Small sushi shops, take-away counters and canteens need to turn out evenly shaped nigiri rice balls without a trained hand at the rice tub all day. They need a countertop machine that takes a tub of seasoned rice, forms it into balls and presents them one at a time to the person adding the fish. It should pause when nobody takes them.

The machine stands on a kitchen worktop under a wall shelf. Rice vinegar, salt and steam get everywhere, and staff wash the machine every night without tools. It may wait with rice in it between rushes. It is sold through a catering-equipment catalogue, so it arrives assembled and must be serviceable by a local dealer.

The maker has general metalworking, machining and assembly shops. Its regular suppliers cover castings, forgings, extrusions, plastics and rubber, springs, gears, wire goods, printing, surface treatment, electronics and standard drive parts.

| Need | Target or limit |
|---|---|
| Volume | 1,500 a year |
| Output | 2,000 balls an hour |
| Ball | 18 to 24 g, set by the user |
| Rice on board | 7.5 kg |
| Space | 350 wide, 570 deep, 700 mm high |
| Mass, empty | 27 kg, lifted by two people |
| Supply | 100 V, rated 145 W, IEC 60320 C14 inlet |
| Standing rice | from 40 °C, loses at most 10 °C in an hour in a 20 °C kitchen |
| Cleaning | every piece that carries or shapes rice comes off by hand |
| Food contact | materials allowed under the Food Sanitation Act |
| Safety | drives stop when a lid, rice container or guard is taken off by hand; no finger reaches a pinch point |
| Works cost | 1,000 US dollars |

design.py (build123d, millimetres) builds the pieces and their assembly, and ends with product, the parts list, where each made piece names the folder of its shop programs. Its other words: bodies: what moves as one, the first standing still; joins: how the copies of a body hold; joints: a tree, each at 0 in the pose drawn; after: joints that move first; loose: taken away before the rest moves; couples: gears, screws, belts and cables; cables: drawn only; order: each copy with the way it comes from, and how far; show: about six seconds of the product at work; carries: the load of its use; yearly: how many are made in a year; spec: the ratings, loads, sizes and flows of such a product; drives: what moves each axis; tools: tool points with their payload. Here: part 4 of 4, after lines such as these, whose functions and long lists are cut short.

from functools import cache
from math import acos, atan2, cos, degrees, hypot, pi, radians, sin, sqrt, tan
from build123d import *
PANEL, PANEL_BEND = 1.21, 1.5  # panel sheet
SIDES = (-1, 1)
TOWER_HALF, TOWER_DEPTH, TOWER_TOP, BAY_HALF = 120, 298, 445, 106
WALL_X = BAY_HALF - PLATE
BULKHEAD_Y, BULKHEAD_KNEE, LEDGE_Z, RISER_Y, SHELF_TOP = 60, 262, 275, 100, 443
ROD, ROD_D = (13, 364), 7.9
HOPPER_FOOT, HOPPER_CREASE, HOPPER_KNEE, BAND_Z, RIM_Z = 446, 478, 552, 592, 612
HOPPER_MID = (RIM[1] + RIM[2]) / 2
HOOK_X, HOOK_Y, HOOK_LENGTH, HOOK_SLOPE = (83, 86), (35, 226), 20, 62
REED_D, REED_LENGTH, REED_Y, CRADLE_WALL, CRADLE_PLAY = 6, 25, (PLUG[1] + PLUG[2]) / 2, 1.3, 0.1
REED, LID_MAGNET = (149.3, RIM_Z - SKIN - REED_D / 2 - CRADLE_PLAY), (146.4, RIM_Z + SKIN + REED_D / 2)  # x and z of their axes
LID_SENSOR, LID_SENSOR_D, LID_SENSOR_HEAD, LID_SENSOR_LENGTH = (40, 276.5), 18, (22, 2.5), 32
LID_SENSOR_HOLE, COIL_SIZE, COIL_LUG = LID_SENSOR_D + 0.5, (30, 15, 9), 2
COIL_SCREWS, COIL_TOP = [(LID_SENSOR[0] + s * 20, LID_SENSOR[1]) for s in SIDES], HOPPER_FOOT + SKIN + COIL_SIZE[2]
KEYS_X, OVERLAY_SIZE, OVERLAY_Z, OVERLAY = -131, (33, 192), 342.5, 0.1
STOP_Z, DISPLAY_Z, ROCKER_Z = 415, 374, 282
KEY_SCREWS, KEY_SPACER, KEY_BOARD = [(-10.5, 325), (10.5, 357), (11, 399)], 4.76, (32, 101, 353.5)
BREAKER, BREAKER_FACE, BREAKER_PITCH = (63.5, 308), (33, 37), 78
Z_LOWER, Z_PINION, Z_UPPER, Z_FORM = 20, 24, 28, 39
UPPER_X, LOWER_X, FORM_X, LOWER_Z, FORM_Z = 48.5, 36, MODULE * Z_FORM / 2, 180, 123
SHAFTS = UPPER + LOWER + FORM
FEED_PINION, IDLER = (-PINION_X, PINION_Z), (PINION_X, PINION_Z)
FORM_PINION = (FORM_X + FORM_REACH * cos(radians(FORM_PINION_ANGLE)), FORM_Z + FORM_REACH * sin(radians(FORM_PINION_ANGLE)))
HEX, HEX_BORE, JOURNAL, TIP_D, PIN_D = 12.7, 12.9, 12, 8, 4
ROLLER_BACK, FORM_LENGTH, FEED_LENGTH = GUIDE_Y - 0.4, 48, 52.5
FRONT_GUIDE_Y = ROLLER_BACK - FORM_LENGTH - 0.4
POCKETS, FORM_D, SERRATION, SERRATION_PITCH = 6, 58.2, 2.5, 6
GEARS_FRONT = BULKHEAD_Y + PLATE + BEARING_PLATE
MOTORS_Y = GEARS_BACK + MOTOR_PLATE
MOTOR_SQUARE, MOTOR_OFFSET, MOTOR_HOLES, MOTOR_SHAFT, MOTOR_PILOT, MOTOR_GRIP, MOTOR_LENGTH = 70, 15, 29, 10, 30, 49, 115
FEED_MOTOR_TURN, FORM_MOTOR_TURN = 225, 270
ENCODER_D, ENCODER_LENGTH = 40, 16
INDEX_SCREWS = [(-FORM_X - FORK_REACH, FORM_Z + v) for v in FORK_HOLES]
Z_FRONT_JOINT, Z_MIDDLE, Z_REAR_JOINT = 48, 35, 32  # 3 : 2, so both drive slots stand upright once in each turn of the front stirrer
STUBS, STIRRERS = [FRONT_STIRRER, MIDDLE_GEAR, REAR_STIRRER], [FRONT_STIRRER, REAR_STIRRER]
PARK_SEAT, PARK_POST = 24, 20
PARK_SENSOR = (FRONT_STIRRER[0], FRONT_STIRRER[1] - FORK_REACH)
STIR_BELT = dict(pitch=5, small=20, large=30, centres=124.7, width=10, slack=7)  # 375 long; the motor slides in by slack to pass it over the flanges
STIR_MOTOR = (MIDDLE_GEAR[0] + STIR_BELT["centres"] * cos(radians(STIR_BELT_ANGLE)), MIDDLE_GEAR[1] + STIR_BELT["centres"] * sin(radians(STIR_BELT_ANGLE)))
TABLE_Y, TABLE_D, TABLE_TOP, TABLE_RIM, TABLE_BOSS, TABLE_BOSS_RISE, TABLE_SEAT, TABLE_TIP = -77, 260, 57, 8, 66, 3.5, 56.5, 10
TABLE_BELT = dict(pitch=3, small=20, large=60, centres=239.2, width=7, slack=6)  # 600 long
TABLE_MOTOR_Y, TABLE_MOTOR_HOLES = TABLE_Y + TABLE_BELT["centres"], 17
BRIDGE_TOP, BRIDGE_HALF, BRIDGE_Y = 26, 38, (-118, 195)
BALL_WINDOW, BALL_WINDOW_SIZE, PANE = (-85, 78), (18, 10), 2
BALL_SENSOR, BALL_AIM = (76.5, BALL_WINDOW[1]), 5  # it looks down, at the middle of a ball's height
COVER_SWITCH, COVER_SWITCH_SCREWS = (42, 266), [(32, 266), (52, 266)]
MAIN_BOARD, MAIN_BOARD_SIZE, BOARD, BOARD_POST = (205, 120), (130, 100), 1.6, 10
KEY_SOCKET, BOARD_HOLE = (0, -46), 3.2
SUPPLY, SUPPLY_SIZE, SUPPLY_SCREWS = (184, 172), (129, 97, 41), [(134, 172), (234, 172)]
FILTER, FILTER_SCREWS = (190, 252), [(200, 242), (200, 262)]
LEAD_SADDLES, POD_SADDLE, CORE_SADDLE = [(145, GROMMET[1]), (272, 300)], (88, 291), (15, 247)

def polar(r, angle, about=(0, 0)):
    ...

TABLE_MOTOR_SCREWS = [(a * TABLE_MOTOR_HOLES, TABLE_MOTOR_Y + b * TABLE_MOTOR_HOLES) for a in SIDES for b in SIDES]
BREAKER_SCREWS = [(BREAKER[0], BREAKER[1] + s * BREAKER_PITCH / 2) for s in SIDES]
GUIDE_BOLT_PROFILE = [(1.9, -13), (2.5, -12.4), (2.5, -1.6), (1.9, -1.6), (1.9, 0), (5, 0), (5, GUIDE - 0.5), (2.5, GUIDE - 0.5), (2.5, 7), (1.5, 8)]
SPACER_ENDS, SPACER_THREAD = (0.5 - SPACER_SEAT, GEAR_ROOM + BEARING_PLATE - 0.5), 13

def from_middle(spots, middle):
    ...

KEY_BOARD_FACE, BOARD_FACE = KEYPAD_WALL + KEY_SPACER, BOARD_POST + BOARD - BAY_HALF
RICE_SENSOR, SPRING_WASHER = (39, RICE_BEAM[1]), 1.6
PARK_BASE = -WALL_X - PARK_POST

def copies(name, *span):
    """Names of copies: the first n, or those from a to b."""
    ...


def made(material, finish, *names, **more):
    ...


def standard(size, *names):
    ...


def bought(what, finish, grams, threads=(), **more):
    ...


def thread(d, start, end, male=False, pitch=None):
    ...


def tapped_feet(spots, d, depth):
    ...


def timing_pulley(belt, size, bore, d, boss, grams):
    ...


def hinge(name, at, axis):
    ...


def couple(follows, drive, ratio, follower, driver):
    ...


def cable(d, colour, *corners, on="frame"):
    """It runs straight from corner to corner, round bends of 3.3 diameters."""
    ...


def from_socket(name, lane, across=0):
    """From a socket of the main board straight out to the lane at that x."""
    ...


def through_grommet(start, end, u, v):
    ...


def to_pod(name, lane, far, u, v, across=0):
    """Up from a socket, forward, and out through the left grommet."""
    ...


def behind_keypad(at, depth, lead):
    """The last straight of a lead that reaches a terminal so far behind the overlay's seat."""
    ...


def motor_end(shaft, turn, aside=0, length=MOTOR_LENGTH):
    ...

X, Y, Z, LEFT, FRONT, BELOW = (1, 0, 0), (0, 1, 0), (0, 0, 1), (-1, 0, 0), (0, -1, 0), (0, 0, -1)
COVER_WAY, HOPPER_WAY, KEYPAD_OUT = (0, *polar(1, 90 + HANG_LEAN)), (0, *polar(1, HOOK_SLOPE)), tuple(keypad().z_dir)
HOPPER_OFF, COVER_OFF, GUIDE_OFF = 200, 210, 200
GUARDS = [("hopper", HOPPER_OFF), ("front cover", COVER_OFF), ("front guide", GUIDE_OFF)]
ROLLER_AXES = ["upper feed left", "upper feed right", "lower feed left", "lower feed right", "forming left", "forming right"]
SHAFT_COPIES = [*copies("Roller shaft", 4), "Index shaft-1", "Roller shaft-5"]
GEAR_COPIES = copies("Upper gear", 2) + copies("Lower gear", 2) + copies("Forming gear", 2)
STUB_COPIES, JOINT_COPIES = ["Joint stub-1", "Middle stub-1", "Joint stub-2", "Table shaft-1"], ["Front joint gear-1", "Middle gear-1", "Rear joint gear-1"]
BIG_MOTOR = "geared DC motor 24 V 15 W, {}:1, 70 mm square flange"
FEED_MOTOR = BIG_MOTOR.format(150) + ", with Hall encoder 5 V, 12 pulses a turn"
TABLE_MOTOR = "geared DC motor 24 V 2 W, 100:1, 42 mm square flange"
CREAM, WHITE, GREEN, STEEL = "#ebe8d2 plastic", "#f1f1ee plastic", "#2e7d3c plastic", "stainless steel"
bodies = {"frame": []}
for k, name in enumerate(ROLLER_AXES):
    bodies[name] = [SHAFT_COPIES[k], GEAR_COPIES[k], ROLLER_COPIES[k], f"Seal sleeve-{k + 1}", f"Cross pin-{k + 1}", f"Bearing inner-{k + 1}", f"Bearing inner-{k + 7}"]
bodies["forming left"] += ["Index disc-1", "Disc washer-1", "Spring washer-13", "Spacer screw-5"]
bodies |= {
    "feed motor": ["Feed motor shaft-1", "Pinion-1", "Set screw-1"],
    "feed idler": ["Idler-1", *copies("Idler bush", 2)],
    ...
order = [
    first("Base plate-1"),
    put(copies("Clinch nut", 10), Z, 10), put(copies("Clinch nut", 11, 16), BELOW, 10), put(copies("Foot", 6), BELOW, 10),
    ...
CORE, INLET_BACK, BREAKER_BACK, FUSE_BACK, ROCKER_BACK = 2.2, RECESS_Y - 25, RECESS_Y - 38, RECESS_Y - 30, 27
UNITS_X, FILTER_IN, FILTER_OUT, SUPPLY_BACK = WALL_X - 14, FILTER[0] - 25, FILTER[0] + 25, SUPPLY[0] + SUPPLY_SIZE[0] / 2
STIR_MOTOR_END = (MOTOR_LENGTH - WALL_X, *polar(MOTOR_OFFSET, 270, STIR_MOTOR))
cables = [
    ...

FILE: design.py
    *[cable(CORE, colour, *from_socket("supply", -55, u), (UNITS_X, 268, 145 + u), (UNITS_X, SUPPLY_BACK, 145 + u)) for colour, u in (("red", -2), ("blue", 2))],
    cable(4, "grey", *from_socket("stirring", -60), (-60, 241, 125), (10, 241, 160), (30, 240, 235), (30, *STIR_MOTOR_END[1:]), STIR_MOTOR_END),
    cable(4, "grey", *from_socket("feed", -55), (-45, 250, 125), *motor_end(FEED_PINION, FEED_MOTOR_TURN, -25)[::-1]),
    cable(2.5, "black", *from_socket("encoder", -68), (-62, 250, 175), *motor_end(FEED_PINION, FEED_MOTOR_TURN, length=MOTOR_LENGTH + ENCODER_LENGTH)[::-1]),
    cable(4, "grey", *from_socket("forming", -50), (10, 243, 72), *motor_end(FORM_PINION, FORM_MOTOR_TURN)[::-1]),
    cable(3, "grey", *from_socket("table", -45), (-45, 169, 128), (0, TABLE_MOTOR_Y, 128), (0, TABLE_MOTOR_Y, BRIDGE_TOP + 86)),
    cable(3.5, "grey", *to_pod("panel", -81, -142, -1.6, 4.2), *behind_keypad((KEY_SOCKET[0], KEY_BOARD[2] + KEY_SOCKET[1]), KEY_BOARD_FACE + BOARD, 40)),
    *[cable(1.6, "yellow", *to_pod("stop", -83 + s, -145 + s, -1.6 + 0.7 * s, -4.4 - 0.7 * s, 1.25 * s), (-145 + s, 56, 335), *behind_keypad((3 * s, STOP_Z), 30 - OVERLAY, 25)) for s in SIDES],
    cable(2.5, "black", *to_pod("park", -79.5, -121, 0, 0.2), *[(PARK_BASE - 6, PARK_SENSOR[0], PARK_SENSOR[1] - below) for below in (25, 3.5)]),
    cable(2.5, "black", *to_pod("rice left", -85, -117, -4.9, 0), (-BAY_HALF - 2, 75, RICE_SENSOR[1]), (-BAY_HALF - 2, RICE_SENSOR[0] + 14, RICE_SENSOR[1])),
    cable(2.5, "black", *from_socket("rice right", -72), (-72, 214, 247), (45, 150, 240), *through_grommet(66, 114.5, -3, 3), (BAY_HALF + 2, 75, RICE_SENSOR[1]), (BAY_HALF + 2, RICE_SENSOR[0] + 14, RICE_SENSOR[1])),
    cable(2.4, "black", *from_socket("cover", -76), (-76, 201, 243), (40, 146, 236), *through_grommet(62, 113, -3, -3), (113, *COVER_SWITCH), (WALL_X, *COVER_SWITCH)),
    cable(3, "black", *from_socket("lid", -82), *[(-82, LEAD_SADDLES[1][0], z) for z in (215, 350)], (LID_SENSOR[0], LID_SENSOR[1] - 3, 385), (*LID_SENSOR, SHELF_TOP - LID_SENSOR_LENGTH)),
    *[cable(2.4, "black", *[(s * REED[0], REED_Y + REED_LENGTH / 2 + more, REED[1]) for more in (0, 15)], (s * 145, 284, 602), (s * 115, 285, 550),
            *[(LID_SENSOR[0] + s * 6, LID_SENSOR[1], COIL_TOP + COIL_LUG + more) for more in (30, 0)], on="hopper") for s in SIDES],
    cable(2.5, "black", *from_socket("index", INDEX_SCREWS[0][0]), (INDEX_SCREWS[0][0], MOTORS_Y + 13.2, FORM_Z)),
    cable(3, "black", *from_socket("ball", -65), *[(BALL_WINDOW[0], *polar(r, BALL_AIM, BALL_SENSOR)) for r in (30, 10)]),
]

product = {
    "name": "Nigiri rice ball former",
    "yearly": 1500,
    "pieces": {
        **made("stainless steel 304", STEEL, "Base plate", "Belt hatch", "Bridge", "Left frame", "Right frame", "Bulkhead", "Shelf", "Rear panel", "Inlet box", "Front cover",
               "Wall bracket", "Index disc", "Park disc"),
        **made("stainless steel 303", STEEL, "Roller shaft", "Index shaft", "Table shaft", "Stirrer core", "Joint stub", "Middle stub", "Cover rod", "Cover boss", "Seal sleeve", "Liner stud"),
        **made("stainless steel 303", STEEL, "Guide bolt", threads=[thread(5, (0, 0, -1.6), (0, 0, GUIDE_BOLT_PROFILE[0][1]), True)]),
        **made("stainless steel 303", STEEL, "Spacer", threads=[thread(5, (0, 0, z), (0, 0, z - s * SPACER_THREAD)) for s, z in zip(SIDES, SPACER_ENDS)]),
        **made("steel C45", "blackened steel", "Upper gear", "Lower gear", "Forming gear", "Pinion", "Idler"),
        **made("aluminium 6061-T6", "aluminium", "Bearing plate", "Motor plate", "Bearing housing"),
        **made("ABS V0", CREAM, "Left cover", "Right cover", "Base cover"),
        **made("PP", WHITE, "Hopper shell", "Hopper liner", "Lid top", "Lid pan", "Turntable", "Trough", "Front guide", "Cover liner"),
        **made("PP", GREEN, "Rear guide", "Feed roller", "Stopper", "Comb guide"),
        **made("HDPE", WHITE, "Left forming roller", "Right forming roller"),
        **made("acetal (POM)", WHITE, "Front stirrer", "Rear stirrer", "Rear joint gear"),
        **made("acetal (POM)", "black plastic", "Front joint gear", "Middle gear"),
        **made("PET", GREEN, "Overlay"),  # clear film, printed on its back but for the lamps' windows
        **made("PET", "#a3161a plastic", "Display filter"),
        **made("PET", "#f2c21a plastic", "Warning label"),  # clear film, printed on its back, so that washing doesn't wear the print
        **made("acrylic", "#3a0d10 plastic", "Sensor window"),
        **made("FR4", "green", "Main board", "Key board"),
        **standard("BEARING 6001", "Bearing outer", "Bearing inner"),
        **standard("ISO7380 M4x6", "Bridge screw", "Frame screw", "Hatch screw"),
        **standard("ISO7380 M4x8", "Boss screw"),
        **standard("ISO4017 M4x6", "Shelf screw", "Panel screw", "Bracket screw"),
        **standard("ISO4017 M4x8", "Lock screw"),  # stainless A2, like every screw in the wet bay
        **standard("ISO7380 M3x5", "Unit screw", "Liner screw"),
        **standard("ISO7380 M3x8", "Index sensor screw", "Park sensor screw"),
        **standard("ISO7380 M3x6", "Board screw", "Table motor screw"),
        **standard("ISO4032 M3", "Key nut", "Housing nut"),
        **standard("ISO10511 M3", "Inlet nut", "Sensor nut"),
        **standard("STUD M3x10", "Housing stud", "Sensor stud"),
        **{name: {"bought": size} for name, size in {
            "Coil screw": "TAPPING 2.9x9.5", "Park post": f"STANDOFF M3x{PARK_POST}", "Inlet screw": "ISO7380 M3x10", "Clinch nut": "CLINCH M4", "Earth stud": "STUD M4x10",
            "Ball sensor screw": "ISO7380 M3x16", "Key screw": "ISO10642 M3x6", "Motor screw": "ISO4762 M5x60", "Spacer screw": "ISO4762 M5x12", "Deck screw": "TAPPING 3.5x13",
            "Set screw": "ISO4026 M5x6", "Small set screw": "ISO4026 M3x5", "Motor nut": "ISO7040 M5", "Earth nut": "ISO10511 M4", "Washer": "ISO7089 M5",
            "Idler pin": "ISO2338 10x40", "Stub clip": "DIN6799 10", "Insert": "INSERT M4x8", "Board post": "STANDOFF M3x10", "Sensor post": "STANDOFF M3x16",
            "Box rivet": f"RIVET 3x{2 * PANEL:g}", "Magnet": "MAGNET 10x3"}.items()},
        "Cross pin": bought("slotted spring pin ISO 8752 4 x 20", "blackened steel", 1.3, material="spring steel"),
        "Spring washer": bought("spring washer DIN 7980 M5", "steel", 0.5, material="spring steel"),
        "Disc washer": bought("large washer ISO 7093 M5", "zinc steel", 1.4),
        "Cover screw": bought("stainless shoulder screw M4 x 6, shoulder 6 x 2", STEEL, 2, [thread(4, (0, 0, 0), (0, 0, -6), True)]),
        "Idler bush": bought("flanged self-lubricating bush 10 x 12 x 9", "bronze", 3.5, material="sintered bronze"),
        "Wire saddle": bought("self-adhesive wire saddle 17 x 25", "white plastic", 1.2, material="PA6"),
        "Feed motor": bought(FEED_MOTOR, "dark grey paint", 1360),
        "Feed motor shaft": bought(FEED_MOTOR, "steel", 30),
        **{f"{name} motor": bought(BIG_MOTOR.format(100), "dark grey paint", 1330) for name in ("Forming", "Stirring")},
        **{f"{name} motor shaft": bought(BIG_MOTOR.format(100), "steel", 30) for name in ("Forming", "Stirring")},
        "Table motor": bought(TABLE_MOTOR, "dark grey paint", 340, tapped_feet(from_middle(TABLE_MOTOR_SCREWS, (0, TABLE_MOTOR_Y)), 3, -7)),
        "Table motor shaft": bought(TABLE_MOTOR, "steel", 6),
        "Stirring motor pulley": timing_pulley(STIR_BELT, "small", MOTOR_SHAFT, 5, 1, 22),
        "Stirring pulley": timing_pulley(STIR_BELT, "large", JOURNAL, 5, 1, 55),
        "Table motor pulley": timing_pulley(TABLE_BELT, "small", 6, 3, 0, 6),
        "Table pulley": timing_pulley(TABLE_BELT, "large", JOURNAL, 5, 0, 62),
        "Stirring belt": bought("timing belt S5M 375 x 10", "black rubber", 15, material="rubber CR"),
        "Table belt": bought("timing belt S3M 600 x 7", "black rubber", 10, material="rubber CR"),
        "Shaft seal": bought("rubber-cased lip seal 15 x 24 x 5, with stainless spring", "black rubber", 3, material="rubber NBR"),
        "Dowel": bought("stainless dowel pin ISO 2338 4 m6 x 12", STEEL, 1.2, material="stainless steel 316"),
        "Foot": bought("rubber foot 18 x 10 with M4 stud", "#d9cfae rubber", 5, [thread(4, (0, 0, 0), (0, 0, 6), True)]),
        "Grommet": bought("grommet 20 x 14", "black rubber", 2, material="rubber EPDM"),
        "Key spacer": bought("hexagon spacer M3 x 4.76, male and female", "brass", 0.9, [thread(3, (0, 0, 0), (0, 0, -6), True), thread(3, (0, 0, KEY_SPACER), (0, 0, KEY_SPACER - 4))]),
        "Stop button": bought("emergency stop button 16 mm, break contact 24 V 1 A", "#d3202a plastic", 22, [thread(16, (0, 0, 0), (0, 0, -10), True, 1)]),
        "Stop button nut": bought("ring nut M16 x 1", "black plastic", 1, [thread(16, (0, 0, 0), (0, 0, 4), pitch=1)]),
        "Power switch": bought("lit rocker switch, two poles, 250 V 10 A, snap-in", "black plastic", 14, material="PA6"),
        "Heater switch": bought("rocker switch, two poles, 250 V 10 A, snap-in", "black plastic", 13, material="PA6"),
        "Breaker": bought("earth-leakage breaker 100 V 15 A 15 mA", "black plastic", 130, [thread(4, (0, z - BREAKER[1], -PANEL), (0, z - BREAKER[1], -10)) for _, z in BREAKER_SCREWS]),
        "Mains inlet": bought("mains inlet IEC C14, 250 V 10 A", "black plastic", 12),
        "Fuse holder": bought("fuse holder 5 x 20 with time-lag fuse 2 A", "black plastic", 8, [thread(12, (0, 0, 0), (0, 0, -9), True, 1)]),
        "Fuse holder nut": bought("ring nut M12 x 1", "black plastic", 1, [thread(12, (0, 0, 0), (0, 0, 4), pitch=1)]),
        "Power supply": bought("enclosed power supply 100 V to 24 V 6.4 A 150 W", "aluminium", 520, tapped_feet([(u, -v) for u, v in from_middle(SUPPLY_SCREWS, SUPPLY)], 3, 6)),
        "Mains filter": bought("mains filter 250 V 3 A", "zinc steel", 80, tapped_feet(from_middle(FILTER_SCREWS, FILTER), 3, 6)),  # its four lugs, insulated from the earthed case, are left off
        "Earth terminal": bought("ring terminal M4", "tin", 1),
        "Heater": bought("silicone heating pad 100 V 80 W with thermostat 65 C and thermal fuse 110 C, self-adhesive", "#b4472f rubber", 55),
        "Cover switch": bought("magnetic guard switch 24 V 0.5 A", "grey plastic", 22, tapped_feet(from_middle(COVER_SWITCH_SCREWS, COVER_SWITCH), 3, 6)),
        "Ball sensor": bought("diffuse photoelectric sensor 24 V, NPN, range 100 mm", "black plastic", 12),
        "Rice sensor": bought("flat through-beam photoelectric sensor 24 V, NPN", "black plastic", 4),
        **{name: bought("slotted photo-interrupter 24 V, NPN", "black plastic", 3) for name in ("Index sensor", "Park sensor")},
        "Lid sensor": bought("inductive coupler for remote contacts, sensor head M18, range 4 mm, 24 V, PNP 100 mA, IP67", "grey plastic", 25,
                             [thread(LID_SENSOR_D, (0, 0, 0), (0, 0, 1 - LID_SENSOR_LENGTH), True, 1)]),
        "Lid sensor nut": bought("ring nut M18 x 1", "black plastic", 1, [thread(LID_SENSOR_D, (0, 0, 0), (0, 0, 4), pitch=1)]),
        "Hopper coil": bought("passive coil of an inductive coupler, potted, for two contacts in series, 105 C", "black plastic", 9),
        "Lid switch": bought("reed switch 6 x 25, potted, make contact, on at 7 mm and off at 11 mm, 105 C", "black plastic", 2),
        "Lid magnet": bought("actuator magnet 6 x 25 for a reed switch, potted", "black plastic", 2),
    },
    "bodies": bodies,
    # Set screws, guide bolts, plain nuts and the table motor's screws get thread locker, and the steel gears grease
    # Sheet edges are deburred. Those of bulkhead and shelf are caulked against the frames, and the lid sensor's head in the shelf, with food-grade silicone
    "joins": [
        *[[f"Bearing outer-{k + 1 + n}", plate, "glue"] for n, plate in ((0, "Bearing plate-1"), (6, "Motor plate-1")) for k in range(6)],
        *[[f"Bearing inner-{k}", shaft, "press"] for k, shaft in enumerate(SHAFT_COPIES, 1)],  # the rear bearings float on their journals
        *[[f"Seal sleeve-{k}", shaft, "glue"] for k, shaft in enumerate(SHAFT_COPIES, 1)],  # retaining compound, which also seals the bore
        *[[name, "Idler-1", "press"] for name in copies("Idler bush", 2)],
        *[[f"Bearing {which}-{13 + 2 * k + n}", mate, how] for k, stub in enumerate(STUB_COPIES) for n in (0, 1)
          for which, mate, how in (("outer", f"Bearing housing-{k + 1}", "glue"), ("inner", stub, "press"))],
        *[[name, "Bearing plate-1", "press"] for name in [*copies("Spacer", 4), *copies("Dowel", 2), "Idler pin-1"]],
        *[[name, wall, "press"] for name in copies("Shaft seal", 6) for wall in ("Bulkhead-1", "Bearing plate-1")],
        ["Bearing plate-1", "Bulkhead-1", "glue"],  # bedded all over in food-grade silicone, which also seals round the guide bolts and dowels, and fills the slot's ends
        ["Bulkhead-1", "Base cover-1", "glue"],  # the same silicone fills the lap on the kerb and the slit under the sheet's foot
        *[[f"Cross pin-{k + 1}", mate, "press"] for k in range(6) for mate in (GEAR_COPIES[k], SHAFT_COPIES[k])],
        *[[gear, stub, "press"] for gear, stub in zip(JOINT_COPIES, STUB_COPIES)],
        *[[f"Stub clip-{k}", f"Joint stub-{k}", "snap"] for k in (1, 2)],
        ["Front stirrer-1", "Stirrer core-1", "overmould"], ["Rear stirrer-1", "Stirrer core-2", "overmould"],
        *[[name, "Left frame-1", "press"] for name in copies("Board post", 4) + copies("Sensor post", 2) + copies("Park post", 2) + copies("Housing stud", 9) + copies("Sensor stud", 2) + copies("Clinch nut", 17, 22)],
        *[[name, "Right frame-1", "press"] for name in copies("Earth stud", 2) + copies("Sensor stud", 3, 4) + copies("Clinch nut", 23, 28)],
        *[[name, sheet, "press"] for sheet, names in (("Base plate-1", copies("Clinch nut", 16)), ("Bulkhead-1", copies("Clinch nut", 29, 32)), ("Bridge-1", copies("Housing stud", 10, 12)),
                                                      ("Inlet box-1", ["Earth stud-3"]), ("Shelf-1", ["Earth stud-4"])) for name in names],
        *[[f"Clinch nut-{k + n}", f"Wall bracket-{n}", "press"] for k in (32, 36) for n in range(1, 5)],
        *[[name, "Left cover-1" if k < 4 else "Right cover-1", "press"] for k, name in enumerate(copies("Insert", 8))],
        ["Hopper liner-1", "Hopper shell-1", "weld"], ["Lid top-1", "Lid pan-1", "weld"],  # welded all round each rim, and round the hopper's throat
        ["Trough-1", "Shelf-1", "rests"], ["Trough-1", "Cover boss-2", "rests"], ["Trough-1", "Cover boss-4", "rests"],
        ["Comb guide-1", "Trough-1", "rests"], ["Stopper-1", "Trough-1", "snap"],
        *[["Cover liner-1", f"Liner stud-{k}", "rests"] for k in (2, 4)],
        ["Turntable-1", "Table shaft-1", "rests"],
        ["Overlay-1", "Left cover-1", "glue"], ["Display filter-1", "Left cover-1", "glue"], ["Overlay-1", "Display filter-1", "glue"],
        ["Sensor window-1", "Bulkhead-1", "glue"], ["Heater-1", "Shelf-1", "glue"], ["Magnet-1", "Front cover-1", "glue"], ["Warning label-1", "Front cover-1", "glue"],
        *[[name, wall, "glue"] for name, wall in zip(copies("Wire saddle", 4), ("Left frame-1", "Left frame-1", "Left cover-1", "Motor plate-1"))],
        ["Power switch-1", "Left cover-1", "snap"], ["Heater switch-1", "Rear panel-1", "snap"],
    ],
    "joints": [
        *[hinge(name, (x, GEARS_FRONT, z), Y) for name, (x, z) in zip([*ROLLER_AXES, "feed motor", "feed idler", "forming motor"], [*SHAFTS, FEED_PINION, IDLER, FORM_PINION])],
        *[hinge(name, (-BAY_HALF, *at), LEFT) for name, at in zip(("front stirrer", "middle gear", "rear stirrer", "stirring motor"), [*STUBS, STIR_MOTOR])],
        *[hinge(name, (0, y, BRIDGE_TOP), BELOW) for name, y in (("turntable", TABLE_Y), ("table motor", TABLE_MOTOR_Y))],
        {"name": "hopper", "type": "slide", "on": "frame", "moves": "hopper", "at": [0, HOOK_Y[0], HOPPER_FOOT], "axis": HOPPER_WAY, "range": [0, HOPPER_OFF], "loose": True},
        {"name": "lid", "type": "slide", "on": "hopper", "moves": "lid", "at": [0, HOPPER_MID, RIM_Z], "axis": Z, "range": [0, 120], "loose": True},
        {"name": "front cover", "type": "slide", "on": "frame", "moves": "front cover", "at": [0, *ROD], "axis": COVER_WAY, "range": [0, COVER_OFF], "loose": True, "after": {"hopper": HOPPER_OFF}},
        {"name": "front guide", "type": "slide", "on": "frame", "moves": "front guide", "at": [0, FRONT_GUIDE_Y, FORM_Z], "axis": FRONT, "range": [0, GUIDE_OFF], "loose": True,
         "after": {"hopper": HOPPER_OFF, "front cover": COVER_OFF}},
    ],
    "couples": [
        couple("feed motor", "lower feed left", -Z_LOWER / Z_PINION, "Pinion-1", "Lower gear-1"),
        couple("upper feed left", "feed motor", -Z_PINION / Z_UPPER, "Upper gear-1", "Pinion-1"),
        couple("feed idler", "feed motor", -1, "Idler-1", "Pinion-1"),
        couple("upper feed right", "feed idler", -Z_PINION / Z_UPPER, "Upper gear-2", "Idler-1"),
        couple("lower feed right", "feed idler", -Z_PINION / Z_LOWER, "Lower gear-2", "Idler-1"),
        couple("forming right", "forming left", -1, "Forming gear-2", "Forming gear-1"),
        couple("forming motor", "forming right", -Z_FORM / Z_PINION, "Pinion-2", "Forming gear-2"),
        couple("middle gear", "front stirrer", -Z_FRONT_JOINT / Z_MIDDLE, "Middle gear-1", "Front joint gear-1"),
        couple("rear stirrer", "middle gear", -Z_MIDDLE / Z_REAR_JOINT, "Rear joint gear-1", "Middle gear-1"),
        {"follows": "stirring motor", "drive": "middle gear", "between": ["Stirring motor pulley-1", "Stirring pulley-1"], "belt": "Stirring belt-1"},
        {"follows": "table motor", "drive": "turntable", "between": ["Table motor pulley-1", "Table pulley-1"], "belt": "Table belt-1"},
    ],
    # The 15 W motors give 3.1 N m at 30 rpm (100:1) and 4.7 N m at 20 rpm (150:1); the table motor gives 0.2 N m at 30 rpm.
    # At every stop by the start key the stirrers run on until the park sensor sees its slot: both drive slots are then upright, and the trough lifts out.
    # The controller meters each ball by the feed motor's encoder, 250 pulses to 60 degrees of the lower rollers. Missing pulses, or a late index or park slot, mean a stall, and it stops.
    "drives": [
        {"joint": "front stirrer", "by": ["Stirring motor-1", "Stirring motor shaft-1"], "rated": 5.7, "peak": 8, "speed": 87},
        {"joint": "lower feed left", "by": ["Feed motor-1", "Feed motor shaft-1"], "rated": 3.7, "peak": 5, "speed": 144},
        {"joint": "forming left", "by": ["Forming motor-1", "Forming motor shaft-1"], "rated": 4.7, "peak": 6.5, "speed": 110},
        {"joint": "turntable", "by": ["Table motor-1", "Table motor shaft-1"], "rated": 0.55, "peak": 0.9, "speed": 60},
    ],
    "tools": [{"on": "Turntable-1", "at": [0, ROLLER_BACK - FORM_LENGTH / 2, TABLE_TOP], "payload_kg": 0.2}],
    "carries": [{"on": ["Hopper liner-1"], "newtons": 74}],

    # 100 V, 1.5 A, and 2 A for moments: inlet, breaker, fuse in the live core, power switch, filter; from there the power supply, and the heater through its own switch.
    # Earth: from the inlet to a stud of the inlet box and one of the right frame, thence to the power supply; from a second stud of that frame to the heated shelf.
    # The mains cores are double insulated, and end in sleeved push-on terminals that aren't drawn
    # 24 V, 6.4 A: power supply to the main board and its 5 A fuse. It feeds the 5 V converter, and through two force-guided relays in series the four DRV8871 motor drivers.
    # Stirring, feed and forming motor take 0.9 A, and their drivers limit them to 1.36 A; the table motor takes 0.15 A, limited to 0.27 A. Each has a two-core lead to its socket.
    # With all four at their limits, and 0.2 A for sensors, relays and logic, the rail carries 4.6 A.
    # Stop button, cover switch and the lid sensor's output lie in series with both relays' coils, so each cuts the drives without the controller.
    # The controller reads that chain and the relays' break contacts, and before each start it cuts the lid sensor's 0 V to prove that the chain opens.
    # The lid sensor's output is on only while the hopper's coil stands over it and both lid switches are closed; a broken lead in the hopper stops the machine.
    # The first relay charges the drivers' capacitor through 1 kilohm before the second closes, so neither contact takes an inrush.
    # 5 V, 0.5 A: the main board's converter, for the controller, the feed motor's encoder (three cores) and, by the four-core panel lead, the key board.
    # The rice beam's sender and each lid switch have two cores and the lid sensor three; the beam's receiver and the index, park and ball sensors each have three, to an input of the controller.
    # Those four share one plug, JST XH, and one pin-out. The encoder has a PH plug and the lid sensor a ZH, so neither fits another socket.
    # No motor has a brake, and there is no fan.
    "cables": cables,
    "order": order,
    "show": [
        *[{"move": {name: off}, "seconds": 0.4} for name, off in GUARDS],
        *[{"move": {"front stirrer": 120 * k, "lower feed left": 50 * k, "forming left": 360 / POCKETS * k, "turntable": 40 * k}, "seconds": 1.5} for k in (1, 2, 3)],
        *[{"move": {name: 0}, "seconds": 0.3} for name, _ in GUARDS[::-1]],
    ],
    "spec": {"size": [310, 513, 635], "grams": 23000, "volts": 100, "watts": 145, "hot": {"Heater-1": 65}},
}
